A small workshop builds underwater instruments to order for field biologists and university groups. They want a small tethered camera vehicle, shaped like a turtle with flippers, that can film in lakes and on reefs without alarming animals and can also be shown to visitors. One pilot steers it from a laptop on a boat or jetty, looks up and down without pitching the vehicle, judges the size of what is filmed, and reads depth and heading. It must be easy to spot at the surface and float up if power is lost. It works in fresh and sea water up to 30 °C and may wait on a sunny deck at 40 °C. Crews lift it by whatever they can grab.

Customers already own the tether: 100 m long, 2.5 mm thick, one twisted pair for data and a 5 V wake signal. They also own 26650 lithium iron phosphate cells with raised plus buttons, and charge them singly ashore. It is a middle-priced instrument; cost matters, but less than repair in the field.

| Need | Target or limit |
|---|---|
| Volume | 2 a year |
| Size, length × width × height | at most 450 × 370 × 150 mm |
| Mass in air | at most 4.5 kg |
| Working depth | 40 m, factor 2 against collapse; dry spaces IP68 |
| Supply | 9.6 V nominal |
| Mixed survey work per charge | 2 h |
| Speed in still water, tether slack | 0.8 m/s |
| View | 50° up and down from level |
| Vertical control | dives and rises at full speed, ahead and astern |
| Snatch on tether, any direction | 110 N |
| Snatch on a flipper | 75 N |
| Sideways knock on a propulsion unit | 50 N |
| Emergency stop | pulling the topside plug stops propulsion |
| Changing cells | one hand tool, camera space stays sealed |

## Design

## What depth, drag and handling ask for

At 40 m the sea presses with 1025 × 9.81 × 40 = 0.40 MPa, so nothing dry may collapse below 0.80 MPa. A turtle 286 mm wide in the body and 129 mm high has about 0.03 m² of frontal area. With a drag coefficient of 0.5, it needs 0.5 × 1025 × 0.03 × 0.5 × 0.8² ≈ 5 N at 0.8 m/s. The tether adds to that, so I want several times as much thrust. The hardest handling case is the 110 N snatch, about three times the vehicle's weight.

## A wet turtle round small dry spaces

A sealed hull of the same size would be the simplest to draw. But even half of its enclosing box is 0.39 × 0.29 × 0.13 / 2 = 7 litres, which needs 7 kg to sink. That breaks the 4.5 kg limit. So the hull floods, and only one camera tube and two battery tubes stay dry. The shells carry shape and handling loads, not pressure.

Upper and lower shell meet on a level seam. A 4 mm acrylic deck lies between them and carries the camera tube, batteries, thrusters and foam, so the working vehicle can be built and tested before it is closed.

## Looking up and down through one wall

A tube along the hull with a dome in front is the usual alternative. Sized for the same boards, it fills about the first 230 mm of a 450 mm hull. The vertical propeller's centre then lies nearly 40 mm behind the middle, and tends to pitch the hull whenever it dives.

I lay the tube across the nose instead. Its own clear wall is the window through the whole tilt. It is cast acrylic, 101.6 mm outside, 95.2 mm bore and 180 mm long. With 150 mm free between the plugs and E = 3000 MPa, it collapses at 2.6E(t/D)^2.5 / (L/D − 0.45√(t/D)) ≈ 1.0 MPa. The battery tubes, 32 over 27 mm, are far stiffer: 2E(t/D)³ ≈ 2.9 MPa.

A cast bore isn't round enough to seal on, so each end is bored to a 96.4 mm land. Turned aluminium caps carry two 3 mm O-rings each.

The camera, lamps and two lasers sit on a printed platform that tilts 60° each way. The laser dots, 64 mm apart, give the scale. The load is about 50 g at 30 mm from the axis: 0.05 × 9.81 × 0.03 = 0.015 N m. The micro servo gives 0.08 N m continuously and 0.25 N m at stall. A plain bush carries the other side.

## Three propellers, and the moments they make

Beating flippers would suit the shape, but need sealed or flooded gearing. Fixed flippers and three propellers do the job: two astern for drive and steering, one in a vertical duct near the centre of gravity. Low weights and high foam hold roll and pitch.

Each 57 mm propeller sits directly on a flooded brushless motor, so no shaft seal is needed. At about 3900 rpm a stern one should push 12 N and take 0.1 N m. The motor gives 0.0136 N m/A × 7.5 A = 0.10 N m, its rating, and 0.16 N m at 12 A. Two small bearings carry the shaft.

The stern motors lie 7 mm under the seam. Their shafts rise 3° toward the bow and meet the seam level 7 / tan 3° = 134 mm ahead, almost above the centre of gravity. That keeps pitch small under thrust. The price is 24 × sin 3° = 1.3 N of lift at full speed.

In a turn on the spot the two shafts' torques add to 0.20 N m. With the right-hand propeller to port, the tilted thrust opposes them with up to 2 × 12 × sin 3° × 0.113 = 0.14 N m.

The vertical duct ends in a flush lid with a 15 × 45 mm oval. This keeps the back smooth and hands out, but throttles the unit to an estimated 4 N down and 1 N up.

## Two hours from loose cells

Three cells in series give 9.6 V. One string holds 32 Wh, or 16 W over two hours, and computer, modem, camera and lamps already take about 8 W. Two strings hold 9.6 × 6.6 = 63 Wh. That allows 32 W on average, with some 24 W for propulsion.

Each string has its own tube, low down on either side, where it also works as ballast. The front cap is cemented in and has a relief valve; the rear one is a bayonet. Flats on both caps fit forks under the deck, so a battery goes in only when it is locked. The plus stud lies 0.4 mm behind the cap's face, so a reversed first cell can't touch it.

Each string has a fuse at its tube, and on the board a second fuse, a switch and an ideal diode. The tether's wake voltage holds the switches on.

## Floating level

Four stainless plates, 30 × 80 × 6 mm, lie in the belly on slotted holes that allow 3 mm of shift each way. Four 12 mm layers of rigid closed-cell foam fill the back. The vehicle displaces 3.96 litres and should float with about 0.4 N to spare. Sea water needs 3.96 × 0.025 = 0.1 kg more ballast.

## A tether pulled from any side

The tail's tip is a turned acetal fairlead. Its 7 mm radius bends the tether's centreline at 8.25 mm, or 3.3 diameters, to every side. With a thin head this would hold only up to a right angle, and a pull from further forward would bend the tether over the head's edge. The head is therefore 7.3 mm thick and 3 + 4 × 7 = 31 mm wide, so that the same radius runs on round its rim until the tether points straight ahead. Inside, the tether takes a turn and a third round a bollard. With friction of 0.25, 110 N falls to 110 / e^(0.25 × 8.4) ≈ 13.5 N, which is left to the clamp beside it. Its grip on a wet tether must be proved, as the potted entry may take no pull.

## Making two a year

Nothing here repays a mould. The shells are sintered in PA12, each in one piece, then painted yellow: no glued seams and no hollow infill to take up water. Sintered parts of this length can differ by some tenths of a millimetre. The lower shell's holes are therefore 3.6 mm for M3, and the tail pair are slots 4.6 mm long.

Deck, forks, port cradle and chassis discs are laser-cut acrylic; this asks for flat parts with tabs. Motor brackets, duct spider, tether clamp, starboard cradle and camera platform are printed in PETG with brass inserts where screws come out again. Caps, studs and fairlead are turned. The lens hood is sintered nylon, because the lamp board under it may get too hot for PETG on a sunny deck.

Motors, propellers, servo, speed controllers, computer, camera, modem and depth module are bought.

## Leads, assembly and opening it again

All nine leads pass the port cap through one potted hole, and that cap stays on its cradle. Motor leads run along the deck's edge. The speed controllers sit on an aluminium plate whose foot takes their heat to the same cap.

The chassis is built on the port cap and plugged in. Thrusters, batteries and foam go on the deck, and leads are spliced and tied. Then the tube slides on from starboard, followed by the blank cap and the starboard cradle. These come off again without moving a lead.

Eight M3 screws from below close the shells. With the lower shell off, batteries and weights are in reach.

## Check against the brief

- **Volume:** met; no piece needs a mould or die.
- **Size:** met, 400 × 328 × 129 mm over fairlead and flippers, of 450 × 370 × 150 mm.
- **Mass:** met, 3.8 kg, or 3.9 kg with leads, of 4.5 kg.
- **Depth:** to be tested. The nominal wall gives 1.0 / 0.40 = 2.5, but cast bores stray by up to 1 mm, and a 2.7 mm wall gives only 1.6. At 3 mm it is 2.1, but acrylic softens when warm and creeps, so the least wall must be worked out for that. IP68 sealing is to be tested too.
- **Supply:** met, 9.6 V.
- **Two hours:** to be tested. It holds at 32 W average; flat out, the charge lasts well under an hour.
- **0.8 m/s:** to be tested; 24 N static thrust against about 5 N of hull drag.
- **View:** met, 60° each way for the 50° asked, and the shells stay clear to about 84°.
- **Vertical control:** to be tested, and the weakest point. Ahead, 4 − 1.3 − 0.4 = 2.3 N is left to dive. Astern, at 70% thrust, 1 + 0.4 − 0.9 = 0.5 N is left to rise. The moving hull's own lift isn't counted and must be worked out; if it takes up the rest, the lid's oval must widen.
- **Tether snatch, flipper snatch, thruster knock:** to be tested, and a tether pulled from ahead must be tried across the flippers' thin rear edges too. A knock on the propeller's hub bends the stern bracket to about 50 × 45 / 96 = 23 MPa, half of PETG's strength.
- **Emergency stop:** to be tested on the board.
- **Cells:** met; one long 2 mm hex driver, as the screws lie up to about 50 mm deep in the belly, and the camera tube stays shut.
- **Floating up, and the 40 °C deck:** to be tested. The 0.4 N must also cover the foam's shrinkage at 40 m and the tether's weight in water, which the buyer must tell us.
- **Easy to spot:** not shown. It is yellow, but 0.4 N lifts only 40 cm³ of it out of the water; if a trial finds that too little, it needs a flag.
- **Sea water:** not shown. The caps are bare aluminium round stainless screws, and must be anodised.
- **Laptop control, scale, depth, heading, calm animals:** to be tested on the full tether.
- **Price:** not costed.

The stern propellers have no guards, so the vehicle is launched and recovered with the topside plug pulled. A plug left in can still cost a finger, and crews grab the vehicle anywhere, so safe handling is missed. Before release each stern propeller must get a guard, above and below its flipper, that fingers can't reach through. Still to be worked out are how it is held, as the flipper comes off with the upper shell while the propeller stays on the deck, and how much thrust it costs. Floating up, speed and vertical control must then be tested with it on. The model has no such guards yet. The duct's guard in the belly has 10 mm gaps about 20 mm from the blades, where fingertips reach them; these must be narrowed too.

I accept some weaknesses. With the centre of buoyancy 10.4 mm above the centre of gravity, the righting moment is 3.9 × 9.81 × 0.0104 = 0.40 N m per radian, so it heels at least (0.20 − 0.14) / 0.40 rad = 9° in a turn on the spot, as the propeller that runs astern pushes less. Flat-topped cells make no contact. One hazard stays open: single cells aren't monitored aboard, and at the 7.2 V cut-off a weak one may be down to 7.2 − 2 × 3.2 = 0.8 V. Taps between the cells must be added.

design.py (build123d, millimetres) builds the pieces and their assembly, and ends with product, the parts list, where each made piece names the folder of its shop programs. Its other words: bodies: what moves as one, the first standing still; joins: how the copies of a body hold; joints: a tree, each at 0 in the pose drawn; springs: their two ends; cables: drawn only; order: each copy with the way it comes from, and how far; show: about six seconds of the product at work; yearly: how many are made in a year; spec: the ratings, loads, sizes and flows of such a product; drives: what moves each axis; tools: tool points with their payload; balances: it walks, flies, swims or balances. Part 1 of 3:

FILE: design.py
"""Turtle ROV: a flooded, turtle-shaped hull round a crosswise camera tube, with three thrusters and a tilting camera.

Hull coordinates: x forward from the camera tube's axis, y to port, z up from the seam between the two shells.
"""

import functools
import math
from bisect import bisect
from itertools import accumulate

from build123d import *


# ---------------------------------------------------------------- hull
SEAM_Z = 64  # the seam above the belly's lowest point
SEAM_GAP = 0.8
RIM_Z = SEAM_GAP / 2
NOSE_R = 55
WALL, NOSE_WALL, RIM = 3, 4.5, 5  # back and belly, over the tube, along the seam
# Sections: x, half width; then for the back and for the belly: height, half width of the level part, fullness, edge (0.5 round, 1 a chine)
HULL = [
    (-338, 11, 9, 0, 2.0, 0.55, 10, 0, 2.2, 0.6),
    (-330, 22, 12, 0, 2.0, 0.7, 19, 0, 2.4, 0.8),
    (-310, 44, 21, 0, 2.0, 0.7, 33, 0, 2.4, 0.85),
    (-280, 72, 32, 0, 2.0, 0.7, 46, 0, 2.4, 0.9),
    (-250, 95, 42, 0, 2.0, 0.7, 53, 0, 2.3, 0.95),
    (-210, 119, 53, 0, 2.0, 0.7, 59, 0, 2.2, 1.0),
    (-160, 137, 62, 0, 2.1, 0.7, 63, 0, 2.2, 1.0),
    (-111, 143, 65, 0, 2.25, 0.65, 64, 0, 2.6, 1.0),
    (-60, 139, 62, 30, 2.4, 0.58, 62, 35, 2.8, 0.92),
    (-30, 133, 59, 57, 2.35, 0.57, 59, 59, 2.55, 0.8),
    (0, 125, NOSE_R, 77, 2.3, 0.58, NOSE_R, 77, 2.45, 0.7),
]
CHEEK = [(20, 117, 82, 0.57), (35, 110, 83, 0.54), (47, 100, 83, 0.52), (52, 94, 83, 0.5), (54.9, 86, 82, 0.5)]  # x, half width, level part, edge
CHEEK_FULLNESS = 2.2
ROOM_ENDS = (-333, 46)
# The tail's tip is a fairlead, in one piece and smooth: hauled from any side, the tether bends round its bell mouth at 3.3 diameters
FAIRLEAD_BORE, FAIRLEAD_R, FAIRLEAD_FLARE, FAIRLEAD_EDGE, FAIRLEAD_PLAY = 3, 7, 4, 0.3, 0.2  # the flare is at the bore's inner end
FAIRLEAD_HEAD, FAIRLEAD_NECK, FAIRLEAD_COLLAR = (FAIRLEAD_BORE + 4 * FAIRLEAD_R, FAIRLEAD_R + FAIRLEAD_EDGE), (10, ROOM_ENDS[0] - HULL[0][0] + 2 * FAIRLEAD_PLAY), (13, 2.6)  # diameter, length; the shells close on the neck
FAIRLEAD_X, FAIRLEAD_L = HULL[0][0] - FAIRLEAD_PLAY - FAIRLEAD_HEAD[1], FAIRLEAD_HEAD[1] + FAIRLEAD_NECK[1] + FAIRLEAD_COLLAR[1]
WINDOW_X, WINDOW_Y = 6, 83
SLIT_X, SLIT_W = -6, 3.5  # beside each cheek; air leaves the nose here
LINE_X, LINE_W, LINE_DEPTH = -49, 0.8, 1  # the fine line that runs on from the slit
LIP_ENDS, LIP_INSET, LIP_W, LIP_H, LIP_PLAY = (-190, 34), 2.6, 1.8, 1.6, 0.5  # stepped lip along each flank

# Fin sections: x, outer edge, half thickness; the height at which the top runs into the back, the share of the back's slope that it has there,
# and how far the section is sunk into the flank
FIN = [
    (-326, 146, 0.8, 0.8, 0, 0),
    (-321, 159, 1.2, 1.2, 0, 0),
    (-312, 164, 2.0, 2.2, 0, 0),
    (-290, 162, 3.9, 8, 0, 0),
    (-256, 153, 5.6, 10.5, 0.1, 0),
    (-224, 147, 6.2, 11, 0.6, 0),
    (-185, 143, 5.5, 15, 0.7, 0),
    (-152, 143, 4.5, 13, 0.7, 0),
    (-126, 147, 4.0, 11, 0.6, 8),
]
FIN_UNDERSIDE = 0.9  # share of the half thickness
FIN_TRAILING = [(-326, 166), (-316, 122), (-311, 82)]  # an arc from the tip to the inner corner
FIN_ROOT, FIN_CORNER, FIN_NOTCH_R = (-260, 67), 6, 4
FIN_CUT_OUT = [(-285, 83), (-255, 83), (-224, 104), (-226, 121), (-250, 121), (-250, 143), (-285, 143)]

DUCT_X, DUCT_BORE, DUCT_WALL = -111, 60, 2.5
LID_D, LID_GAP, LID_SEAT_Z = 63, 0.5, 59
NOZZLE = (15, 45)  # the oval in the lid
LID_COLLAR = (70, 4)  # diameter, and depth under the seat
FUNNEL, FUNNEL_H, FUNNEL_WALL = (36, 53), 16, 1.5  # leads the duct's water to the oval
LID_SCREW_R, LID_BOSS, LID_LUG = 25, (8.5, 4), (9, 4)  # two screws from inside the duct hold the lid against the propeller's pressure
AIR_VENT_W = 3  # notches that let air out of the crown
GUARD_T, GUARD_BAR, GUARD_HUB, GUARD_RING = 5, 4, 14, (34, 40)  # three bars and a ring keep fingers out of the duct's mouth in the belly
SHELL_SCREWS = [(x, hand * y) for x, y in ((-61, 84), (-140, 98), (-200, 84), (-309, 19)) for hand in (1, -1)]
BOSS_D, SCREW_WELL_D, SCREW_SEAT_Z = 11.5, 7.5, -7
# The two shells may differ by 0.8 from the first screw to the last: the lower one's holes are ISO 273 coarse, and the tail's pair and their wells are slots along the hull
SHELL_CLEAR, TAIL_SCREWS, TAIL_SLOT_TRAVEL = 3.6, SHELL_SCREWS[-2:], 1
# The lower shell's spigots pass the deck and meet the upper bosses: the screws, at 0.2 N m, press the nylon with 14 MPa at most and leave the acrylic free
SPIGOT_D, SPIGOT_PLAY, SPIGOT_LEAD = 8.6, 0.3, 0.3
SHELL_SCREW_L, SHELL_SCREW_FLANGE = 12, (6.9, 0.7)  # ISO 7380-2
RIB_X, RIB_T, RIB_H = (-140, -200), 2, 5  # frames inside both shells
FLOOD_SLOTS, FLOOD_SLOT = [(x, y) for x in range(-74, -130, -11) for y in (62, -62)] + [(x, 0) for x in (-246, -257, -268)], (4, 26)
NEST_TILT = 25

# ---------------------------------------------------------------- fasteners and fits
CLEAR = {2: 2.4, 2.5: 2.9, 3: 3.4, 4: 4.5}  # clearance holes, ISO 273
TAP_DRILL = {3: 2.5, 4: 3.3, 8: 6.8}
HEADS = {"ISO7380": {2.5: (4.7, 1.4), 3: (5.7, 1.65), 4: (7.6, 2.2)}, "ISO4762": {2: (3.8, 2), 3: (5.5, 3)}}  # diameter, height
NUTS = {2: (4, 1.6), 2.5: (5, 2), 3: (5.5, 2.4), 4: (7, 3.2)}  # across flats, height
LOCKNUT_H = {3: 4, 4: 5}
WASHERS = {3: (7, 3.2, 0.5), 4: (9, 4.3, 0.8)}  # outside, bore, thickness
INSERT_L = {3: 5, 4: 6}
SLOT_PLAY, LEAD_IN = 0.2, 0.5

# ---------------------------------------------------------------- camera tube
TUBE_D, TUBE_BORE, TUBE_L = 101.6, 95.2, 180
TUBE_PLAY, FLANGE_PLAY = 0.8, 0.5  # round the tube and the caps in the cheeks
# The cast bore strays by up to 1, so each end is bored to a land for the rings. Bore, and depth from the end
TUBE_LAND = 96.4
TUBE_END = [(97.6, 0), (TUBE_LAND, 2), (TUBE_LAND, 15), (TUBE_BORE, 17)]
CAP_FLANGE_D, CAP_FLANGE_T, CAP_PLUG_D, CAP_PLUG_L = 101, 2.5, 96.2, 15
CAP_RING, CAP_GROOVE_D, CAP_GROOVE_W, CAP_GROOVES = (91, 3), 91.4, 4, (4, 9.5)  # O-ring bore and cord, squeezed 16%; groove middles from the flange
PRY_R, PRY_GAP = 48.6, 1.2  # two notches under each flange take a screwdriver's blade, to lever the cap out
CAP_Y, CAP_INNER_Y, CAP_T = TUBE_L / 2 + CAP_FLANGE_T, TUBE_L / 2 - CAP_PLUG_L, CAP_FLANGE_T + CAP_PLUG_L
# Every lead enters by the port cap, which carries the chassis, and is plugged in before the tube slides on; the starboard cap is blank
POT_X, POT_D, POT_CUP_D, POT_CUP_DEPTH, POT_RING_R = -27, 20, 24, 9, 6.8  # the potted port for the leads
# A motor's lead is three single wires of 0.75 mm2 and 1.8 across, twisted, with no jacket; a battery's is one wire of 1.5 mm2; the depth module's has four cores
MOTOR_LEAD, DEPTH_LEAD, CELL_LEAD, TETHER_D, THIN_WIRE = 4, 3.6, 2.4, 2.5, 1
POT_HOLES = {  # radius and angle in the port, diameter; the upper aft quarter, which the camera's plug faces, has no lead
    "port motor": (POT_RING_R, -80, MOTOR_LEAD), "starboard motor": (POT_RING_R, -125, MOTOR_LEAD), "vertical motor": (POT_RING_R, -170, MOTOR_LEAD),
    "depth": (POT_RING_R, 80, DEPTH_LEAD), "starboard plus": (POT_RING_R, 46, CELL_LEAD), "starboard minus": (POT_RING_R, 16, CELL_LEAD),
    "port minus": (POT_RING_R, -14, CELL_LEAD), "port plus": (POT_RING_R, -44, CELL_LEAD), "tether": (0, 0, TETHER_D),
}
VENT_X, VENT_THREAD, VENT_PITCH, VENT_RING, VENT_SEAT = 25, 8, 1.25, (8, 1.5), (11.8, 1.2)  # O-ring squeezed 20%
VENT_HEAD, VENT_NECK, VENT_RELIEF, VENT_L = (15, 4), 2, (6.2, 2.5), CAP_T
VENT_CLEAR = (VENT_THREAD + 0.2, VENT_NECK + 1)  # the cap's thread starts under the plug's plain neck, so that the head seats
CAP_SCREWS, CAP_SCREW_TAP, CAP_SCREW_DRILL = [(0, 21), (0, -21)], 9, 12  # M4, blind from outside
BLANK_SCREWS = [(0, 0)]  # on the axis, so that the blank cap may go in at any angle
POSTS, POST_L, POST_STUD, POST_NECK, POST_TAP, POST_DRILL = [(12, 34), (12, -34)], 15, 6, 0.75, 7.5, 10  # M3, blind from inside
FOOT_SCREW = (1, -37)  # M3, as the posts

# ---------------------------------------------------------------- electronics chassis
CHASSIS_T, DISC_D, DISC_BACK = 3, 94, -13  # the discs pass the narrowest cast bore, and stop short of the controller's plugs
DISC_Y = CAP_INNER_Y - POST_L - CHASSIS_T  # the discs' inner faces
PLATE_X, PLATE_T, PLATE_H, PLATE_TABS, PLATE_TAB_W, PLATE_NOTCH = -8, 2, 89, (-17, 17), 16, (76, 12)
# The plate is aluminium, and its bent foot is screwed to the port cap: 9 K/W from the speed controllers to the water, 20 K at their rated 2.3 W
FOOT_W, FOOT_L, FOOT_BEND_R, FOOT_PLAY = 15, 14, 2, 1
STACK_HOLES = [(28.6, 24.1), (28.6, -24.1), (-37.4, 21), (-37.4, -21)]  # BeagleBone mounting holes
PCB_T, SPACER_L, STACK_POST_L = 1.6, 3, 12
CONTROLLER_L, CONTROLLER_LOW, CONTROLLER_TOP = 104, -28, 30
PLATE_BACK = PLATE_X - PLATE_T
CONTROLLER_X = PLATE_BACK - SPACER_L
COMPUTER_X = CONTROLLER_X - PCB_T - STACK_POST_L
COMPUTER, COMPUTER_HEADER = (86.4, 54.6), (58.4, 5, 8.5)
COMPUTER_PORTS = {"ethernet": (35, 3, 21, 16, 13.5), "power": (38.5, -17, 14, 9, 11), "usb": (-36.2, 9, 14, 14, 7)}  # middle, length, width, height
COMPUTER_NOSES = {"ethernet": (14, 11.7, 8), "power": (2, 6, 6), "usb": (9, 12, 4.5)}  # what goes into each: length, width, height; RJ45 and USB-A
ETHERNET_PLUG_L = 7.5  # out of its socket; crimped on, without a boot
USB_GAP, USB_GRIP, USB_TAIL = 3, (9, 21, 8), (5, 3)  # angled upward: the shell that shows; the grip's length, width and height; diameter and length of the lead's sleeve
USB_REACH = USB_GRIP[1] - COMPUTER_NOSES["usb"][1] / 2 - 2  # from the shell's middle to the grip's upper end
PLUG_GRIP = 0.04  # how tight each plug sits
SOCKETS = {  # the controller's keyed sockets: along which edge, and where on it
    "port battery": ("port", -8), "serial": ("port", 7), "servo": ("port", 20),
    "computer": ("starboard", -22), "starboard battery": ("starboard", -8), "tether": ("starboard", 4), "depth": ("starboard", 15),
    "port laser": ("top", -24), "lamp": ("top", 9), "starboard laser": ("top", 19), "modem": ("top", 42),
}
SOCKET_H = 2.6  # a mouth's middle above the board
BATTERY_SOCKET, BATTERY_NOSE, BATTERY_PLUG_L, BATTERY_POLES = (9, 10.2, 2 * SOCKET_H), (5.5, 8.6, 3.8), 11, 5  # XT30: socket, plug in it and out of it with its sleeved solder cups, pitch
BATTERY_LEG_AT, BATTERY_LEG_D, BATTERY_LEG_HOLE = 13, 1.6, 1.9  # the socket's two legs, from its mouth
SOCKET_X, RISER_X = CONTROLLER_X - PCB_T - SOCKET_H, PLATE_X + 1.5  # the sockets' mouths; the platform's leads rise along the plate
ESC, ESC_SOCKET, ESC_Z, ESC_PLACES = (25, 14, 6), (8, 11, 5), -35.5, (32, -39, -3)  # y of the port, starboard and vertical one
ESC_MOUTH, ESC_WIRES_AT, ESC_WIRES_Z = 7, -8, -32  # from its middle: the socket opens to port, and the wires leave behind it
MOTOR_PLUG_NOSE, MOTOR_PLUG_L = (5, 9.6, 3.6), 10  # MR30: in the socket and out of it
ESC_PADS, ESC_PAD_V, ESC_WIRES = (-25, 38.5, 11), -20, {"plus": (-4.8, 1.8), "minus": (0, 1.8), "signal": (3.8, 1.2)}  # on the controller; place in the group, diameter
MODEM, MODEM_X, MODEM_HOLES, MODEM_SOCKETS = (30, 40), 23, (16.5, -16.5), (9, -9)
DESICCANT, DESICCANT_X = (22, 36, 7), 26

# ---------------------------------------------------------------- camera tilt
TILT = 60
SERVO_CASE, SERVO_UP, SERVO_DOWN, SERVO_AXIS = (22.8, 12.2), 6.8, 15.9, 6.1  # micro servo, 13 g
SERVO_EARS, SERVO_HOLE_PITCH, SERVO_COLLAR, SERVO_SPLINE, SERVO_LEAD_Z = (32.3, 2.5), 27.8, (11.6, 4), (4.8, 3), 4
SERVO_TEETH, SERVO_SUNK = 21, 2
SERVO_MIDDLE = SERVO_AXIS - SERVO_CASE[0] / 2
SERVO_HOLES = [SERVO_MIDDLE - SERVO_HOLE_PITCH / 2, SERVO_MIDDLE + SERVO_HOLE_PITCH / 2]
HORN_TOP, HORN_T, HORN_HUB_D, HORN_TIP_D, HORN_REACH = 15, 1.5, 7.2, 5.4, 14
PLATFORM_X, PLATFORM_T, PLATFORM_H, PLATFORM_HUB_R, PLATFORM_SIDE_T = 26, 3, 34, 7, 5
PLATFORM_PORT, PLATFORM_STARBOARD = DISC_Y - HORN_TOP + HORN_T, 4 - DISC_Y  # outer faces of its two sides; unscrewed, it slides off the servo's spline
PIVOT_D, PIVOT_L, PIVOT_HEAD, PIVOT_NECK, PIVOT_STUD = 4, 8, (7, 3), (2.2, 1.5), 7  # shoulder screw
BUSH_D, BUSH_PRESS, BUSH_L, BUSH_FLANGE = 5.5, 0.04, 4, (9.5, 0.75)
PLATFORM_TIE_X, PLATFORM_TIE_LOOP = 8.5, (6.2, 17)  # a tie in two notches holds the leads against each side
CAMERA_X, CAMERA_BOARD, CAMERA_HOLES, LENS_D, LENS_L = 21, 32, 28, 14, 22  # M12 lens on a 32 mm board
CAMERA_SOCKET, CAMERA_BOSS_D, CAMERA_PILOT = 6, 5.6, 1.8
LAMP_BOARD, LAMP_HOLES, LAMP_PADS, LAMP_PITCH = (78, 26), (23, -23), (-24, 8), 3.6
LAMP_X = PLATFORM_X + PLATFORM_T + SPACER_L
HOOD_FOOT_D, HOOD_FOOT_H, HOOD_TIP_D, HOOD_TIP_X = 21, 3, 17.5, 45.5  # reaches past the lens almost to the tube, whose wall would mirror the lamps into it
# Each laser stops in a cone and can be aimed 2 degrees in its seat: both dots are held on marks 64 apart, 3 m off, until the glue has set
LASER_D, LASER_L, LASER_X, LASER_Y, LASER_BOSS, LASER_LEAD_D = 6, 18, 21, (32, -32), (10, 6.5), 4.4
LASER_EDGE = 0.3
LASER_SEAT_D, LASER_SEAT_X = LASER_D + 2 * SLOT_PLAY, LASER_X + LASER_EDGE + SLOT_PLAY

# ---------------------------------------------------------------- thrusters
STERN_X, STERN_Y, STERN_Z = -232, 113, -7  # a stern motor's foot, in the fin's cut-out
# The shafts rise toward the bow and meet the seam, where drag acts, above the centre of gravity: at 24 N they pitch the hull by 3 degrees and lift it with 1.3 N.
# The right-hand propeller is to port, so that in a turn the shafts' 0.20 N m work against the tilt's 0.14, and the hull heels by 9 degrees
STERN_TILT = 3
MOTOR_D, MOTOR_L = 28, 30
MOTOR_BASE, MOTOR_SHAFT, MOTOR_FLAT, MOTOR_STUD = (26, 4), 4, 1.5, 20.5
MOTOR_HOLES = [(r * math.cos(math.radians(a)), r * math.sin(math.radians(a))) for r, a in ((8, 45), (9.5, 135), (8, 225), (9.5, 315))]  # 16 x 19 motor foot, M3
MOTOR_LEAD_R, MOTOR_ROOM = 10.5, 1.5
MOTOR_TUBE, MOTOR_BEARING, MOTOR_BEARING_Z = (11, 25), (9, 4), (1.5, 21)  # bearings 684
STATOR_D, STATOR_STACK, STATOR_Z, STATOR_TEETH, COIL_END, MAGNETS = 22, 13, 15.5, 9, 6.5, 12
PROP_D, PROP_PITCH, PROP_HUB, PROP_BLADE_Z = 57, 50, (22, 12, 14), 8
BLADE = [(4, 11, 2.6), (10, 16, 2.2), (16, 20, 1.8), (22, 19, 1.4), (26, 13, 1.1), (PROP_D / 2 - 0.1, 4, 0.7)]  # radius, chord, thickness
PROP_ANGLES = (-30, 30, 0)  # how each propeller stands: the stern pair's outer blades lie in the fins' cut-outs
PAD_T, PAD_OPENING = 6, 8  # under each motor
ARM_L, ARM_START, ARM_W, ARM_T, ARM_SCREWS = 49, 14, 14, 16, (29, 43)  # from the motor's axis inward
SPIDER_HUB_D, SPIDER_ARM_W, SPIDER_SCREW_R, SPIDER_LEAD_Z = 30, 9, 39, 18

# ---------------------------------------------------------------- batteries
CELL_D, CELL_L, CELLS = 26.2, 65.2, 3  # 26650 cells
BATTERY_X, BATTERY_Y, BATTERY_Z, BATTERY_TOE = -62, 61.5, -20, 11  # the front face; the tubes close in toward the tail
BATTERY_D, BATTERY_BORE, BATTERY_LAND, BATTERY_MOUTH = 32, 27, 27.6, 28.6  # the mouth lets the O-ring pass the bayonet's slots untouched
END_FLANGE_T, END_FLANGE_LEAD, END_BOSS = 4, 1.5, (12, 5)  # the flanges' chamfers lead the tube in between its forks
END_FLATS = 10  # across each boss: the forks take a battery only with its bayonet locked, and keep it so
STUD_BUTTON, STUD_FLANGE, STUD_D, STUD_L, STUD_CUP, STUD_EDGE = (8.6, 1.5), (12, 1), 4, 4, (2, 3), 0.3
STUD_Z, STUD_POCKET_D, STUD_HOLE, END_CUP_D = 10, 12.2, (4.1, 2.5), 7  # a stud's seat, from the flange's outer face; 11 of epoxy cover its solder joint
STUD_SUNK = 0.4  # the plus stud lies behind the cap's face: only a cell's button reaches it
SPRING_WIRE, SPRING_D, SPRING_COILS, SPRING_FREE, SPRING_FITTED = 1, 11, 3, 12, 8  # 14 N
BUTTON_FLANGE_D = 10.5  # the spring's button lies within the coils and follows them into the cap's pocket, so that cells up to 65.7 long go in
BRAID_T, BRAID_REACH = 0.6, 3  # flat copper braid, 1.5 mm2, folded inside the spring
CELL_START = STUD_Z + STUD_FLANGE[1] + STUD_BUTTON[1]
CELL_END = CELL_START + CELLS * CELL_L
SPRING_START = CELL_END + STUD_FLANGE[1]
BATTERY_L = SPRING_START + SPRING_FITTED + STUD_FLANGE[1] + STUD_Z
BATTERY_TUBE_L = BATTERY_L - 2 * END_FLANGE_T
# The front cap is cemented in. As in a diver's lamp, an umbrella valve lets air, and gas from a failing cell, out at 0.2 bar; the water's pressure shuts it
FIXED_PLUG_D, FIXED_PLUG_L = BATTERY_LAND - 0.1, CELL_START + STUD_SUNK - END_FLANGE_T
RELIEF_AT, RELIEF_BORE, RELIEF_SEAT_T, RELIEF_PORTS, RELIEF_PORT_D, RELIEF_PORT_R = (0, -9.8), 5, 2, 4, 1, 1.9
RELIEF_STEM_D, RELIEF_BULB, RELIEF_UMBRELLA, RELIEF_LIP = 1.6, (2.4, 2), (7, 1.2), (0.6, 0.1)  # diameter, height; the lip's width, and how far it is pressed onto the seat
# The rear cap locks by a bayonet, and its spring pushes it out when it is turned back.
# With the valve open, gas and spring put 13 N on each hook: 11 MPa at the slot's end, a sixth of the acrylic's strength
END_PLUG_D, END_PLUG_L, END_COLLAR = BATTERY_LAND - 0.2, 14.5, (BATTERY_MOUTH - 0.2, 7.3)
END_RING, END_GROOVE_D, END_GROOVE_W, END_GROOVE_Z = (24, 2), 24.3, 2.7, 11.3  # O-ring squeezed 17%
END_FLUTES, END_FLUTE_D, END_FLUTE_R = 6, 4, 17  # for the fingers
BAYONET_PIN, BAYONET_HOLE_D, BAYONET_FOOT_R, BAYONET_DEPTH, BAYONET_SLOT, BAYONET_TURN = (2, 8), 2.05, 7.9, 5.5, (2.5, 5.5), 20
BATTERY_FRONT = [(BATTERY_LAND + 2 * LEAD_IN, 0), (BATTERY_LAND, LEAD_IN), (BATTERY_LAND, 9), (BATTERY_BORE, 10)]  # bore, and depth from the end
BATTERY_REAR = [(BATTERY_MOUTH, 0), (BATTERY_MOUTH, 7.5), (BATTERY_LAND, 9), (BATTERY_LAND, END_PLUG_L), (BATTERY_BORE, END_PLUG_L + 1)]
# The minus lead comes back under the straps, inboard and below its tube, where its field and the cells' cancel at the compass; the rear strap holds its fuse
FUSE_D, FUSE_L, RETURN_ANGLE = 5, 24, 30  # the angle from straight down
RETURN_R = (BATTERY_D + FUSE_D) / 2
STRAP_W, STRAP_T, STRAP_PLACES = 10, 1.2, (18, 165)

# ---------------------------------------------------------------- carrier and trim
DECK_T = 4
DECK_TOP, DECK_UNDER = RIM_Z, RIM_Z - DECK_T
SPIGOT_TOP = DECK_TOP + SPIGOT_PLAY
DECK_EDGE = 114
DECK = [(-52, DECK_EDGE), (-150, DECK_EDGE), (-232, 92), (-282, 53), (-321, 19)]  # port half
DECK_WINDOWS = [(-182, 0, 40, 20), (-180, 56, 44, 26), (-180, -56, 44, 26), (-260, 0, 30, 50), (-112, 76, 36, 30), (-112, -76, 36, 30)]  # middle and size
CRADLE_BACK, CRADLE_LAP, CRADLE_HEEL, CRADLE_KNEE, CRADLE_TIP, CRADLE_H, CRADLE_GAP = -82, -67, 24, -30, 7, 58, 26
CRADLE_LUG, CRADLE_LOCK = (14, 8, 11), (-59, -102)  # on the starboard cradle: length, height, width; where one screw holds it to the deck
FORK_W, FORK_T, FORK_TAB, FORK_DROP, FORK_PLAY, FORK_SLOT_R = 26, 5, 18, 9, 0.5, 3
CLAMP_X, CLAMP, CLAMP_SCREWS, CLAMP_BITE, CLAMP_WELL_D = -309, (18.5, 12, 6), [(0, 0), (14.5, 6)], 0.5, 6.4
BOLLARD_D, BOLLARD_H, BOLLARD_RIM = 16, 9.5, 2  # a turn and a third round it leave the clamp an eighth of the tether's pull
WRAP_R = (BOLLARD_D + TETHER_D) / 2
# The compass stands on the centre line under the crown, on two brass posts through the foam: the batteries turn it by 2 degrees at rated thrust
DEPTH_X, DEPTH_POST_L, DEPTH_MODULE, DEPTH_EARS, DEPTH_EAR = -176, 40, (28, 20, 12), (19, -19), (8, 6)
TIE, TIE_HEAD, TIE_LOOP, TIE_EYE_D = (2.5, 1), (5, 3.1, 4.7), (9, 12.2), 5  # the loop goes round the deck's edge and the leads
TIES = [(x, hand * (DECK_EDGE - TIE_LOOP[0] - 2)) for x in (-70, -120) for hand in (1, -1)]
LANES, LANE_ENDS = (DECK_EDGE - 6.5, DECK_EDGE - 2.5), {1: -50, -1: -58}  # where the thick and the thin leads run along the deck's edge, and leave it on each side
FOAM_T, FOAM_LAYERS, FOAM_TAIL, FOAM_REACH, FOAM_PLAY = 12, "ABCD", -290, 104, 1.5
FOAM_FRONTS = (-123, -123, -143, -143)  # the lower two slabs pass under the back's frame
WEIGHT, WEIGHT_SCREWS, WEIGHT_TRAVEL, WEIGHT_PAD = (30, 80, 6), (20, -20), 3, (20, 54)  # at full travel they still clear the camera tube
WEIGHT_Z, WEIGHT_STACKS = -52, [(-59, 3), (-165, 1)]  # the pads' height; x and number of plates
# So trimmed, it weighs 3.91 kg with its leads and displaces 3.96 litres: 0.4 N of lift, set finely by shaving the top foam.
# The centre of buoyancy is 10.4 above the centre of gravity, and both lie 9 ahead of the duct's axis

# ---------------------------------------------------------------- leads and directions
TETHER_AFLOAT = [(-458, -66, -32), (-449, -62, -33), (-437, -58, -40), (-424, -50, -41), (-410, -26, -31), (-401, -14, -22), (-368, -2, -9)]
# Each lead's way through the port cap: its corners in the hull, y of its bends outside and inside the cap, its corners in the tube, y of its last bend
ROUTES = {
    "vertical motor": ([], 102, 66, [(-27, 41, -30)], 17),
    "port motor": ([], 106, 63, [], 61),
    "starboard motor": ([(-56, -109, -23), (-52, -102, -32), (-50, 98, -26)], 116, 70, [(-34, 46, -27), (-28, 12, -34)], -20),
    "tether": ([], 114, 74, [(-38, 0, -4), (-38, -48, -9), (-26, -65, -4)], -60),
    "depth": ([(-147, 20, 55), (-107, 61, 23), (-95, 87, -6), (-83, 108, -14), (-73, 112, -5), (-54, 112, -7)], 107, 64,
              [(-22, 52, 0), (-33, 42, -13), (-40, 23, 3), (-40, -61, 22)], -74),
    "port plus": ([(-42, 102, -32), (-28, 99, -24)], 101, 51, [(-35, 67, -26)], 77),
    "port minus": ([(-39, 97, -31), (-32, 101, -19)], 102, 64, [(-18, 59, 17), (-2, 78, 6)], 68),
    "starboard plus": ([(-47, -51, -24), (-46, 101, -31)], 113, 73, [(-30, 42, -4), (-33, -38, -9), (-32, -69, -10)], -73),
    "starboard minus": ([(-61, -22, -28), (-39, 92, -36), (-27, 105, -25)], 103, 70, [(-31, 56, -5), (-37, -69, -12)], -72),
}
HEADER_ROUTES = {"serial": ((-24, 53, 27), 14), "computer": ((-25, -59, -10), 11)}  # a corner, and how far from the socket the last bend lies
MODEM_POWER_RUN, MODEM_POWER_CORNER, ETHERNET_RUN, CAMERA_DROP = (6, 13), (-16, -60, 32), (4, 17), 8  # how far the bends lie from each end
BEND = 3.2  # a lead's bend radius, in diameters

ABOVE, BELOW = (Align.CENTER, Align.CENTER, Align.MIN), (Align.CENTER, Align.CENTER, Align.MAX)
OUTWARD, INWARD = (Align.MIN, Align.CENTER, Align.CENTER), (Align.MAX, Align.CENTER, Align.CENTER)  # from a socket's mouth
AHEAD, ASTERN, PORT, STARBOARD, UP, DOWN = (1, 0, 0), (-1, 0, 0), (0, 1, 0), (0, -1, 0), (0, 0, 1), (0, 0, -1)
HANDS, SIDES = (1, -1), {1: "port", -1: "starboard"}
FLIP = Rot(180, 0, 0)


def battery_plane(hand, along=0):
    """Square to a battery tube, so far aft of its front face; z points aft and y up."""
    toe = math.radians(BATTERY_TOE)
    aft = Vector(-math.cos(toe), -hand * math.sin(toe), 0)
    return Plane(Vector(BATTERY_X, hand * BATTERY_Y, BATTERY_Z) + aft * along, Vector(UP).cross(aft), aft)


def stern_plane(hand, along=0):
    """Square to a stern motor's shaft, so far aft of its foot; z points aft and x inboard."""
    tilt = math.radians(STERN_TILT)
    aft = Vector(-math.cos(tilt), 0, -math.sin(tilt))
    return Plane(Vector(STERN_X, hand * STERN_Y, STERN_Z) + aft * along, (0, -hand, 0), aft)


def polar(radius, angle):
    return radius * math.cos(math.radians(angle)), radius * math.sin(math.radians(angle))


# ---------------------------------------------------------------- the skin
def through(rows, x):
    """The row at x, on curves that pass through the given rows and never overshoot them."""
    steps = [b[0] - a[0] for a, b in zip(rows, rows[1:])]
    rates = [[(v - u) / h for u, v in zip(a, b)] for a, b, h in zip(rows, rows[1:], steps)]
    slopes = [rates[0], *([2 * p * q / (p + q) if p * q > 0 else 0 for p, q in zip(a, b)] for a, b in zip(rates, rates[1:])), rates[-1]]
    k = min(max(bisect([r[0] for r in rows], x) - 1, 0), len(steps) - 1)
    t, h = (x - rows[k][0]) / steps[k], steps[k]
    weights = ((1 + 2 * t) * (1 - t) ** 2, t * t * (3 - 2 * t), h * t * (1 - t) ** 2, h * t * t * (t - 1))
    return [sum(w * value for w, value in zip(weights, column)) for column in zip(rows[k], rows[k + 1], slopes[k], slopes[k + 1])]


def hull_row(x, side=1, room=False):
    """Half width, height, level part, fullness and edge at x, of the back (side 1) or the belly (-1); room: of the hollow inside it."""
    row = through(HULL + [(at, half, *2 * (0, level, CHEEK_FULLNESS, edge)) for at, half, level, edge in CHEEK], x)
    half, (high, level, full, edge) = row[1], row[2:6] if side > 0 else row[6:]
    if x > 0:
        high = math.sqrt((NOSE_R - room * NOSE_WALL) ** 2 - x * x)
    if room:
        aft, fore = hull_row(x - 0.5, side), hull_row(x + 0.5, side)
        half -= RIM * math.hypot(1, fore[0] - aft[0])
        if x <= 0:
            high -= max(WALL * math.hypot(1, fore[1] - aft[1]), NOSE_WALL + x / 20)
    return half, high, level, full, edge


def hull_z(y, half, high, level, full, edge):
    """The height of a section at y."""
    return high * max(1 - (max(abs(y) - level, 0) / (half - level)) ** full, 0) ** edge


def hull_section(x, side, room, spans=22):
    """The outline across the hull at x, closed along the seam; its points lie closer toward the flanks."""
    row = hull_row(x, side, room)
    fine = [Vector(x, y, side * hull_z(y, *row)) for y in (row[0] * math.cos(k * math.pi / 600) for k in range(601))]
    run = [0, *accumulate((q - p).length * (0.4 + ((p.Y + q.Y) / 2 / row[0]) ** 4) for p, q in zip(fine, fine[1:]))]
    spots = [(bisect(run, s := run[-1] * k / spans) - 1, s) for k in range(1, spans)]
    points = [fine[0], *(fine[i] + (fine[i + 1] - fine[i]) * ((s - run[i]) / (run[i + 1] - run[i])) for i, s in spots), fine[-1]]
    return Wire([Edge.make_spline(points, parameters=list(range(spans + 1))), Edge.make_line(points[-1], points[0])])


@functools.cache
def skin(side, room=False):
    """The back (side 1) or the belly (-1) as one solid, or the room inside it."""
    tail, nose = ROOM_ENDS if room else (HULL[0][0], CHEEK[-1][0])
    radius = NOSE_R - room * NOSE_WALL
    places = [tail * (1 - k / 26) ** 1.15 for k in range(26)] + [radius * math.sin(math.asin(nose / radius) * k / 10) for k in range(11)]
    return Solid.make_loft([hull_section(x, side, room) for x in places])


def seam_points(start, end, inset, hand=1):
    """Points along the seam's outline from x = start to end, set in by inset, to port (hand 1) or starboard (-1)."""
    points = []
    for x in (start + (end - start) * k / 16 for k in range(17)):
        slope = hull_row(x + 0.5)[0] - hull_row(x - 0.5)[0]
        points.append((x + inset * slope / math.hypot(1, slope), hand * (hull_row(x)[0] - inset / math.hypot(1, slope))))
    return points


def seam_strip(start, end, outer, inner, hand=1):
    """The band between two insets of the seam's outline."""
    with BuildSketch() as strip:
        with BuildLine():
            a, b = Spline(*seam_points(start, end, outer, hand)), Spline(*seam_points(start, end, inner, hand))
            Line(a @ 0, b @ 0)
            Line(a @ 1, b @ 1)
        make_face()
    return strip.sketch


def fin_section(x, outer, half, root_z, blend, sunk):
    """A fin's outline across x: round at the outer edge, its top sweeping up into the back."""
    row = hull_row(x)
    root_y = row[0] * (1 - (root_z / row[1]) ** (1 / row[4])) ** (1 / row[3])
    slope = blend * (hull_z(root_y - 0.5, *row) - hull_z(root_y + 0.5, *row))
    span, under = outer - root_y, -FIN_UNDERSIDE * half
    edge, sweep = 12 * math.tanh(span / 36), 7 * math.tanh(span / 20)
    inner, shoulder = root_y - 6, outer - edge
    top = [(inner, root_z + 6 * slope), (root_y + sweep, root_z - sweep * slope), (shoulder - (span - edge) / 3, half), (shoulder, half)]
    nose = [(shoulder, half), (outer + edge / 3, half), (outer + edge / 3, under), (shoulder, under)]
    top, nose, closing = ([Vector(x, y - sunk, z) for y, z in points] for points in (top, nose, [nose[-1], (inner, under), top[0]]))
    return Wire([Edge.make_bezier(*top), Edge.make_bezier(*nose), Edge.make_line(*closing[:2]), Edge.make_line(*closing[1:])])


@functools.cache
def port_fin():
    """The port fin with its cut-out; its root reaches into the back, and its underside stops short of the lower shell."""
    tail, front = FIN[0][0], FIN[-1][0]
    with BuildPart() as fin:
        add(Solid.make_loft([fin_section(*through(FIN, tail + (front - tail) * (k / 20) ** 1.4)) for k in range(21)]))
        with BuildSketch() as plan:
            with BuildLine():
                ThreePointArc(*FIN_TRAILING)
                Polyline(FIN_TRAILING[2], FIN_ROOT, (0, FIN_ROOT[1]), (0, FIN_TRAILING[0][1]), FIN_TRAILING[0])
            make_face()
            fillet(plan.vertices().sort_by_distance(FIN_TRAILING[2])[0], FIN_CORNER)
            Polygon(*FIN_CUT_OUT, align=None, mode=Mode.SUBTRACT)
            fillet([plan.vertices().sort_by_distance(FIN_CUT_OUT[k])[0] for k in (0, -2, -1)], FIN_NOTCH_R)
        extrude(amount=SEAM_Z, both=True, mode=Mode.INTERSECT)
        extrude(seam_strip(FIN_TRAILING[2][0], front + 10, -SEAM_GAP, 32).moved(Pos(0, 0, RIM_Z)), amount=SEAM_Z, dir=(0, 0, -1), mode=Mode.SUBTRACT)
    return fin.part


# ---------------------------------------------------------------- shells
def shell_room(side):
    """The hollow of a shell, less what stands in it: bosses, frames, the duct, and the lid's collar or the weights' pads."""
    foot = 0 if side > 0 else DECK_UNDER
    inward = ABOVE if side > 0 else BELOW
    with BuildPart() as room:
        add(skin(side, room=True))
        with Locations(*[(x, y, SPIGOT_TOP if side > 0 else DECK_UNDER) for x, y in SHELL_SCREWS]):
            Cylinder(BOSS_D / 2, 2 * SEAM_Z, align=inward, mode=Mode.SUBTRACT)
        with Locations((DUCT_X, 0, foot)):
            Cylinder(DUCT_BORE / 2 + DUCT_WALL, 2 * SEAM_Z, align=inward, mode=Mode.SUBTRACT)
        if side > 0:
            with Locations((DUCT_X, 0, LID_SEAT_Z - LID_COLLAR[1])):
                Cylinder(LID_COLLAR[0] / 2, SEAM_Z, align=ABOVE, mode=Mode.SUBTRACT)
        else:
            with BuildSketch(Plane.XY.offset(WEIGHT_Z)):
                with Locations(*[(x, 0) for x, _ in WEIGHT_STACKS]):
                    RectangleRounded(*WEIGHT_PAD, 6)
            extrude(amount=-SEAM_Z, mode=Mode.SUBTRACT)
        for x in RIB_X[: 1 if side > 0 else None]:
            half, high, *shape = hull_row(x, side, room=True)
            reach = next(y for at, y in SHELL_SCREWS if at == x)
            with BuildSketch(Plane.YZ.offset(x)) as frame:
                with BuildLine():
                    crown = Spline(*[(y, side * (hull_z(y, half, high, *shape) - RIB_H)) for y in (reach * k / 4 for k in range(-4, 5))])
                    Polyline(crown @ 1, (reach, side * 2 * SEAM_Z), (-reach, side * 2 * SEAM_Z), crown @ 0)
                make_face()
            extrude(frame.sketch, amount=RIB_T / 2, both=True, mode=Mode.SUBTRACT)
    return room.part


def shell_openings():
    """What both shells leave free: the window, the camera tube with its caps, the stern motors and the fairlead."""
    with BuildPart() as openings:
        with Locations((WINDOW_X, 0, 0)):
            Box(2 * NOSE_R, 2 * WINDOW_Y, 4 * NOSE_R, align=(Align.MIN, Align.CENTER, Align.CENTER))
        Cylinder(TUBE_D / 2 + TUBE_PLAY, TUBE_L + 2 * TUBE_PLAY, rotation=(90, 0, 0))
        Cylinder(CAP_FLANGE_D / 2 + FLANGE_PLAY, 2 * (CAP_Y + FLANGE_PLAY), rotation=(90, 0, 0))
        with Locations(*[stern_plane(hand, -PAD_T - 2 * MOTOR_ROOM).location for hand in HANDS]):
            Cylinder(MOTOR_D / 2 + MOTOR_ROOM, MOTOR_L + PAD_T + 2 * MOTOR_ROOM, align=ABOVE)
        with Locations((ROOM_ENDS[0], 0, 0)):
            Cylinder(FAIRLEAD_NECK[0] / 2 + FAIRLEAD_PLAY, 2 * FAIRLEAD_L, rotation=(0, 90, 0))
    return openings.part


def nested(shell):
    """A shell as it lies in the powder bed."""
    with BuildPart() as tilted:
        add(shell, rotation=(0, NEST_TILT, 0))
    return tilted.part


@functools.cache
def make_upper_shell():
    with BuildPart() as shell:
        add(skin(1))
        split(bisect_by=Plane.XY.offset(RIM_Z))
        add([port_fin(), port_fin().mirror(Plane.XZ)])
        add(shell_room(1), mode=Mode.SUBTRACT)
        add(shell_openings(), mode=Mode.SUBTRACT)
        for hand in HANDS:  # rebate for the lower shell's lip
            extrude(seam_strip(LIP_ENDS[0] - 1, LIP_ENDS[1] + 1, LIP_INSET - LIP_PLAY, 2 * RIM, hand), amount=RIM_Z + LIP_H + LIP_PLAY, dir=UP, mode=Mode.SUBTRACT)
        with BuildSketch(Plane.XY.offset(TUBE_D / 2 - 2 * WALL)):  # slits beside the cheeks
            with Locations(*[((SLIT_X + WINDOW_X) / 2 + 1, hand * (WINDOW_Y - SLIT_W / 2)) for hand in HANDS]):
                Rectangle(WINDOW_X - SLIT_X + 2, SLIT_W)
        extrude(amount=NOSE_R, mode=Mode.SUBTRACT)
        for hand in HANDS:  # the fine line that runs on from each slit
            y = hand * (WINDOW_Y - SLIT_W / 2)
            with BuildSketch(Plane.XZ.offset(-y)):
                with BuildLine():
                    floor = Spline(*[(x, hull_z(y, *hull_row(x)) - LINE_DEPTH) for x in (LINE_X + (SLIT_X + 1 - LINE_X) * k / 3 for k in range(4))])
                    Polyline(floor @ 1, (SLIT_X + 1, 2 * NOSE_R), (LINE_X, 2 * NOSE_R), floor @ 0)
                make_face()
            extrude(amount=LINE_W / 2, both=True, mode=Mode.SUBTRACT)
        with Locations((DUCT_X, 0, 0)):
            Cylinder(DUCT_BORE / 2, 2 * SEAM_Z, align=ABOVE, mode=Mode.SUBTRACT)
            Box(DUCT_BORE + 4 * DUCT_WALL, SPIDER_ARM_W + 1, DECK_TOP + PAD_T + LIP_PLAY, align=ABOVE, mode=Mode.SUBTRACT)  # over the spider's arms
            with Locations((0, DUCT_BORE / 2, 0)):
                Box(MOTOR_LEAD + 1, 4 * DUCT_WALL, SPIDER_LEAD_Z + MOTOR_LEAD, align=ABOVE, mode=Mode.SUBTRACT)  # over the motor's lead
            with Locations((0, 0, LID_SEAT_Z)):
                Cylinder(LID_D / 2 + LID_GAP, SEAM_Z, align=ABOVE, mode=Mode.SUBTRACT)
            with Locations((0, 0, LID_SEAT_Z + LEAD_IN)):
                Box(AIR_VENT_W, LID_COLLAR[0] + 2, LID_COLLAR[1] - 1, rotation=(0, 0, 60), align=BELOW, mode=Mode.SUBTRACT)
        with BuildSketch(Plane((DUCT_X, 0, LID_SEAT_Z - LID_BOSS[1]))):  # lugs for the lid's screws
            with PolarLocations(LID_SCREW_R, 2):
                Circle(LID_LUG[0] / 2)
                Rectangle(DUCT_BORE / 2 + 1 - LID_SCREW_R, LID_LUG[0], align=(Align.MIN, Align.CENTER))
                Circle(CLEAR[3] / 2 + SLOT_PLAY, mode=Mode.SUBTRACT)
        extrude(amount=-LID_LUG[1])
        with Locations(*[Location((x, y, SPIGOT_TOP), (180, 0, 0)) for x, y in SHELL_SCREWS]):
            CounterSinkHole(2, 2 + LEAD_IN, INSERT_L[3] + 3, 90)  # for M3 inserts
    return nested(shell.part)


@functools.cache
def make_lower_shell():
    with BuildPart() as shell:
        add(skin(-1))
        split(bisect_by=Plane.XY.offset(-RIM_Z), keep=Keep.BOTTOM)
        add(shell_room(-1), mode=Mode.SUBTRACT)
        for hand in HANDS:
            extrude(seam_strip(*LIP_ENDS, LIP_INSET, LIP_INSET + LIP_W, hand).moved(Pos(0, 0, -RIM_Z)), amount=SEAM_GAP + LIP_H, dir=UP)
        add(shell_openings(), mode=Mode.SUBTRACT)
        for hand in HANDS:  # notches that the stern motors, their brackets and their leads drop into
            with Locations(Location((STERN_X, hand * STERN_Y, STERN_Z), (0, -STERN_TILT, 0))):
                Box(MOTOR_L, MOTOR_D + 2 * MOTOR_ROOM, SEAM_Z, align=(Align.MAX, Align.CENTER, Align.MIN), mode=Mode.SUBTRACT)
            with Locations((STERN_X + ARM_W / 2, hand * (STERN_Y - ARM_L / 3), DECK_UNDER - ARM_T - 1)):
                Box(ARM_W + 3, ARM_L * 2 / 3, SEAM_Z, align=ABOVE, mode=Mode.SUBTRACT)
            with Locations((STERN_X + 1.5 * ARM_W, hand * (STERN_Y - MOTOR_LEAD_R), STERN_Z - MOTOR_LEAD / 2 - 1)):
                Box(3 * ARM_W - 2, MOTOR_LEAD + 1, SEAM_Z, align=ABOVE, mode=Mode.SUBTRACT)
        with Locations((DUCT_X, 0, GUARD_T - SEAM_Z)):
            Cylinder(DUCT_BORE / 2, SEAM_Z, align=ABOVE, mode=Mode.SUBTRACT)
        with BuildSketch(Plane((DUCT_X, 0, 0))):
            Circle(DUCT_BORE / 2)
            Circle(GUARD_RING[1] / 2, mode=Mode.SUBTRACT)
            Circle(GUARD_RING[0] / 2)
            Circle(GUARD_HUB / 2, mode=Mode.SUBTRACT)
            with PolarLocations(DUCT_BORE / 2, 3):
                Rectangle(DUCT_BORE, GUARD_BAR, mode=Mode.SUBTRACT)
        extrude(amount=-2 * SEAM_Z, mode=Mode.SUBTRACT)
        with BuildSketch(Plane.XY.offset(-SEAM_Z / 2)):
            with Locations(*FLOOD_SLOTS):
                SlotOverall(FLOOD_SLOT[1], FLOOD_SLOT[0], rotation=90)
        extrude(amount=-SEAM_Z, mode=Mode.SUBTRACT)
        with Locations(*[(x, y, DECK_UNDER) for x, y in SHELL_SCREWS]):  # spigots that locate the deck
            Cylinder(SPIGOT_D / 2, SPIGOT_TOP - SPIGOT_LEAD - DECK_UNDER, align=ABOVE)
        with Locations(*[(x, y, SPIGOT_TOP) for x, y in SHELL_SCREWS]):
            Cone(SPIGOT_D / 2, SPIGOT_D / 2 - SPIGOT_LEAD, SPIGOT_LEAD, align=BELOW)
        for d, depth in ((SHELL_CLEAR, SHELL_SCREW_L), (SCREW_WELL_D, -SEAM_Z)):  # the screws' holes, and the wells for their heads
            with BuildSketch(Plane.XY.offset(SCREW_SEAT_Z)):
                with Locations(*[place for place in SHELL_SCREWS if place not in TAIL_SCREWS]):
                    Circle(d / 2)
                with Locations(*TAIL_SCREWS):
                    SlotCenterToCenter(TAIL_SLOT_TRAVEL, d)
            extrude(amount=depth, mode=Mode.SUBTRACT)
        with Locations(*[(x, y, WEIGHT_Z) for x, _ in WEIGHT_STACKS for y in WEIGHT_SCREWS]):
            CounterSinkHole(2.5, 2.5 + LEAD_IN, INSERT_L[4] + 1, 90)  # for M4 inserts
    return nested(shell.part)


def make_duct_lid():
    with BuildPart() as lid:
        Cylinder(LID_D / 2, SEAM_Z, align=ABOVE)
        chamfer(lid.edges().sort_by(Axis.Z)[0], LEAD_IN)
        add(skin(1).moved(Pos(-DUCT_X, 0, -LID_SEAT_Z)), mode=Mode.INTERSECT)
        for grow, mode in ((FUNNEL_WALL, Mode.ADD), (0, Mode.SUBTRACT)):
            for z, (length, width) in ((0, NOZZLE), (-FUNNEL_H, FUNNEL)):
                with BuildSketch(Plane.XY.offset(z)):
                    Ellipse(width / 2 + grow, length / 2 + grow, rotation=90)
            loft(mode=mode)
        with BuildSketch():
            Ellipse(NOZZLE[1] / 2, NOZZLE[0] / 2, rotation=90)
        extrude(amount=SEAM_Z, mode=Mode.SUBTRACT)
        with Locations(*[Location((way * LID_SCREW_R, 0, -LID_BOSS[1]), (180, 0, 0)) for way in (1, -1)]):
            Cylinder(LID_BOSS[0] / 2, LID_BOSS[1], align=BELOW)
            CounterSinkHole(2, 2 + LEAD_IN, INSERT_L[3] + 2, 90)  # for M3 inserts
    return lid.part


# ---------------------------------------------------------------- carrier
def on_deck(plane):
    """Where a battery tube's cross plane stands on the deck, with x across the tube."""
    return Location((plane.origin.X, plane.origin.Y), math.degrees(math.atan2(plane.x_dir.Y, plane.x_dir.X)))


FORKS = [battery_plane(hand, along) for hand in HANDS for along in (-FORK_T / 2 - FORK_PLAY, BATTERY_L + FORK_T / 2 + FORK_PLAY)]
STRAPS = [battery_plane(hand, along) for hand in HANDS for along in STRAP_PLACES]
BRACKET_SCREWS = [(STERN_X + ARM_W / 2, hand * (STERN_Y - r)) for hand in HANDS for r in ARM_SCREWS]
SPIDER_SCREWS = [(DUCT_X + way * SPIDER_SCREW_R, 0) for way in (1, -1)]
TETHER_SCREWS = [(CLAMP_X + x, y) for x, y in CLAMP_SCREWS]
DEPTH_SCREWS = [(DEPTH_X, y) for y in DEPTH_EARS]


def make_deck():
    with BuildPart() as deck:
        with BuildSketch() as plan:
            Polygon(*DECK, *[(x, -y) for x, y in DECK[::-1]], align=None)
            fillet(plan.vertices(), 3)
            with Locations((DUCT_X, 0)):
                Circle(DUCT_BORE / 2, mode=Mode.SUBTRACT)
            with Locations(*SHELL_SCREWS):
                Circle(SPIGOT_D / 2 + SPIGOT_PLAY, mode=Mode.SUBTRACT)
            with Locations(*BRACKET_SCREWS, *SPIDER_SCREWS, *TETHER_SCREWS, *DEPTH_SCREWS, CRADLE_LOCK):
                Circle(CLEAR[3] / 2, mode=Mode.SUBTRACT)
            with Locations(*TIES):
                Circle(TIE_EYE_D / 2, mode=Mode.SUBTRACT)
            for x, y, length, width in DECK_WINDOWS:
                with Locations((x, y)):
                    RectangleRounded(length, width, 6, mode=Mode.SUBTRACT)
            with Locations(*[(CRADLE_LAP, hand * (CAP_Y + DECK_T / 2)) for hand in HANDS]):  # half laps for the cradles
                Rectangle(-CRADLE_LAP, DECK_T + SLOT_PLAY, align=(Align.MIN, Align.CENTER), mode=Mode.SUBTRACT)
            with Locations(*map(on_deck, FORKS)):
                Rectangle(FORK_TAB + SLOT_PLAY, FORK_T + SLOT_PLAY, mode=Mode.SUBTRACT)
            with Locations(*map(on_deck, STRAPS)):
                with GridLocations(BATTERY_D + STRAP_T, 0, 2, 1):
                    RectangleRounded(DECK_T, STRAP_W + 3, 1, mode=Mode.SUBTRACT)
        extrude(amount=DECK_T)
    return deck.part

def cradle_side(screws):
    """Laps into the deck and lies on a cap of the camera tube."""
    with BuildSketch() as side:
        half = [(CRADLE_BACK, CRADLE_HEEL / 2), (CRADLE_KNEE, CRADLE_H / 2), (CRADLE_TIP, CRADLE_H / 2)]
        Polygon(*half[::-1], *[(x, -z) for x, z in half], align=None)
        fillet(side.vertices(), 3)
        with Locations((CRADLE_LAP, DECK_TOP - DECK_T / 2)):
            Rectangle(-CRADLE_LAP, DECK_T + SLOT_PLAY, align=(Align.MAX, Align.CENTER), mode=Mode.SUBTRACT)
        with Locations(*screws):
            Circle(CLEAR[4] / 2, mode=Mode.SUBTRACT)
    return side.sketch


def make_cradle():
    """To port: a fork that lets the leads through."""
    with BuildPart() as cradle:
        with BuildSketch() as side:
            add(cradle_side(CAP_SCREWS))
            with Locations((POT_X, 0)):
                Circle(CRADLE_GAP / 2, mode=Mode.SUBTRACT)
                Rectangle(CRADLE_H, CRADLE_GAP, align=(Align.MIN, Align.CENTER), mode=Mode.SUBTRACT)
            fillet(side.vertices().group_by(Axis.X)[-1].sort_by(Axis.Y)[1:3], 3)
        extrude(amount=DECK_T)
    return cradle.part


def make_plain_cradle():
    """To starboard: unscrewed, it slides forward out of its half lap and frees the way for the tube."""
    with BuildPart() as cradle:
        extrude(cradle_side(BLANK_SCREWS), amount=DECK_T, dir=UP)
        with Locations((CRADLE_LOCK[0], DECK_TOP, DECK_T)):
            Box(*CRADLE_LUG, align=(Align.CENTER, Align.MIN, Align.MIN))
        with Locations(Location((CRADLE_LOCK[0], DECK_TOP, -CRADLE_LOCK[1] - CAP_Y), (90, 0, 0))):
            CounterSinkHole(2, 2 + LEAD_IN, CRADLE_LUG[1], 90)  # for an M3 insert
    return cradle.part


def make_battery_fork():
    """Hangs from the deck and locates a battery by the boss of its cap, whose flats can't turn in it."""
    with BuildPart() as fork:
        with BuildSketch() as face:
            with Locations((0, -FORK_DROP)):
                Rectangle(FORK_W, FORK_DROP + DECK_UNDER - BATTERY_Z, align=(Align.CENTER, Align.MIN))
            with Locations((0, END_BOSS[0] / 2)):
                RectangleRounded(END_FLATS + 2 * SLOT_PLAY, FORK_W, FORK_SLOT_R, align=(Align.CENTER, Align.MAX), mode=Mode.SUBTRACT)
            fillet(face.vertices().group_by(Axis.Y)[0], 2)
            with Locations((0, DECK_UNDER - BATTERY_Z)):
                Rectangle(FORK_TAB, DECK_T - SLOT_PLAY, align=(Align.CENTER, Align.MIN))
        extrude(amount=FORK_T / 2, both=True)
    return fork.part


def make_tether_clamp():
    """A bollard on z, with a foot that presses the tether onto the deck after its turn."""
    with BuildPart() as clamp:
        with BuildSketch() as foot:
            Rectangle(*CLAMP[:2], align=(Align.MIN, Align.MIN))
            fillet(foot.vertices().group_by(Axis.X)[-1], 3)
        extrude(amount=CLAMP[2])
        Cylinder(BOLLARD_D / 2, BOLLARD_H, align=ABOVE)
        with Locations((0, 0, BOLLARD_H)):
            Cone(BOLLARD_D / 2, BOLLARD_D / 2 + BOLLARD_RIM, BOLLARD_RIM, align=ABOVE)
        extrude(clamp.faces().sort_by(Axis.Z)[-1], amount=1)
        with BuildSketch(Plane((WRAP_R, 0, 0), AHEAD, STARBOARD)):  # the groove is shallower than the tether is thick
            SlotOverall(2 * (TETHER_D - CLAMP_BITE), TETHER_D + CLAMP_BITE, rotation=90)
        extrude(amount=CLAMP[1], both=True, mode=Mode.SUBTRACT)
        with Locations(*CLAMP_SCREWS):
            Hole(CLEAR[3] / 2)
        with Locations((0, 0, CLAMP[2])):
            Cylinder(CLAMP_WELL_D / 2, BOLLARD_H, align=ABOVE, mode=Mode.SUBTRACT)
    return clamp.part


def make_tether_fairlead():
    """Its mouth is z = 0. A half round leads from the throat to the head's rim, and the bore flares again where the tether turns toward the bollard."""
    throat, rim, neck, collar = (d / 2 for d in (FAIRLEAD_BORE, FAIRLEAD_HEAD[0], FAIRLEAD_NECK[0], FAIRLEAD_COLLAR[0]))
    shoulder = FAIRLEAD_L - FAIRLEAD_COLLAR[1]
    inner = throat + FAIRLEAD_R - math.sqrt(FAIRLEAD_R ** 2 - FAIRLEAD_FLARE ** 2)
    with BuildPart() as fairlead:
        with BuildSketch(Plane.XZ):
            with BuildLine():
                bell = ThreePointArc((throat, FAIRLEAD_R), (throat + FAIRLEAD_R, 0), (rim, FAIRLEAD_R))
                flare = TangentArc((throat, FAIRLEAD_L - FAIRLEAD_FLARE), (inner, FAIRLEAD_L), tangent=(0, 1))
                Polyline(bell @ 1, (rim - FAIRLEAD_EDGE, FAIRLEAD_HEAD[1]), (neck, FAIRLEAD_HEAD[1]), (neck, shoulder), (collar, shoulder),
                         (collar, FAIRLEAD_L - FAIRLEAD_EDGE), (collar - FAIRLEAD_EDGE, FAIRLEAD_L), flare @ 1)
                Line(flare @ 0, bell @ 0)
            make_face()
        revolve(axis=Axis.Z)
    return fairlead.part


def make_foam(layer):
    """A slab of closed-cell buoyancy foam, counted up from the deck: the largest that stays under the back."""
    def reach(x):
        half, high, _, full, edge = hull_row(x, room=True)
        return min(half * max(1 - ((DECK_TOP + (layer + 1) * FOAM_T + FOAM_PLAY) / high) ** (1 / edge), 0) ** (1 / full), FOAM_REACH)

    tail = next(x for x in range(FOAM_TAIL, DUCT_X) if reach(x) > FOAM_T)
    side = [(x, int(reach(x))) for x in (round(tail + (FOAM_FRONTS[layer] - tail) * (k / 6) ** 1.5) for k in range(7))]
    with BuildPart() as foam:
        with BuildSketch():
            Polygon(*side[::-1], *[(x, -y) for x, y in side], align=None)
            with Locations((DUCT_X, 0)):
                Circle(DUCT_BORE / 2 + DUCT_WALL + FOAM_PLAY, mode=Mode.SUBTRACT)
            for x, y in SHELL_SCREWS[2:6] + BRACKET_SCREWS[1::2]:  # open toward the flank, round bosses and over screw heads
                with Locations((x, y + math.copysign(FOAM_REACH / 2, y))):
                    SlotCenterToCenter(FOAM_REACH, BOSS_D + 2, rotation=90, mode=Mode.SUBTRACT)
            with Locations((DUCT_X, 0)):
                SlotCenterToCenter(2 * SPIDER_SCREW_R, SPIDER_ARM_W + 3, mode=Mode.SUBTRACT)  # the spider lifts out this way
            with Locations(*DEPTH_SCREWS):
                Circle(DEPTH_EAR[0] / 2 + LEAD_IN, mode=Mode.SUBTRACT)
            if (layer + 1) * FOAM_T > DEPTH_POST_L:
                with Locations((DEPTH_X, 0)):
                    RectangleRounded(DEPTH_MODULE[1] + 2, DEPTH_EARS[0] - DEPTH_EARS[1] + DEPTH_EAR[0] + 2, 6, mode=Mode.SUBTRACT)
            if not layer:
                with Locations(*map(on_deck, STRAPS[1::2])):
                    RectangleRounded(BATTERY_D + 2 * STRAP_T + 2, STRAP_W + 2, 2, mode=Mode.SUBTRACT)
        extrude(amount=FOAM_T)
    return foam.part


def make_trim_weight():
    with BuildPart() as weight:
        with BuildSketch():
            RectangleRounded(*WEIGHT[:2], 5)
            with Locations(*[(0, y) for y in WEIGHT_SCREWS]):
                SlotCenterToCenter(2 * WEIGHT_TRAVEL, CLEAR[4] + 0.5, mode=Mode.SUBTRACT)
        extrude(amount=WEIGHT[2])
    return weight.part


# ---------------------------------------------------------------- thrusters: z along the shaft from the motor's foot, x toward its lead
def motor_pad_holes():
    with BuildSketch() as holes:
        Circle(PAD_OPENING / 2)
        with Locations(*MOTOR_HOLES):
            Circle(CLEAR[3] / 2)
        with Locations((MOTOR_LEAD_R, 0)):
            Circle(MOTOR_LEAD / 2 + 0.3)
    return holes.sketch
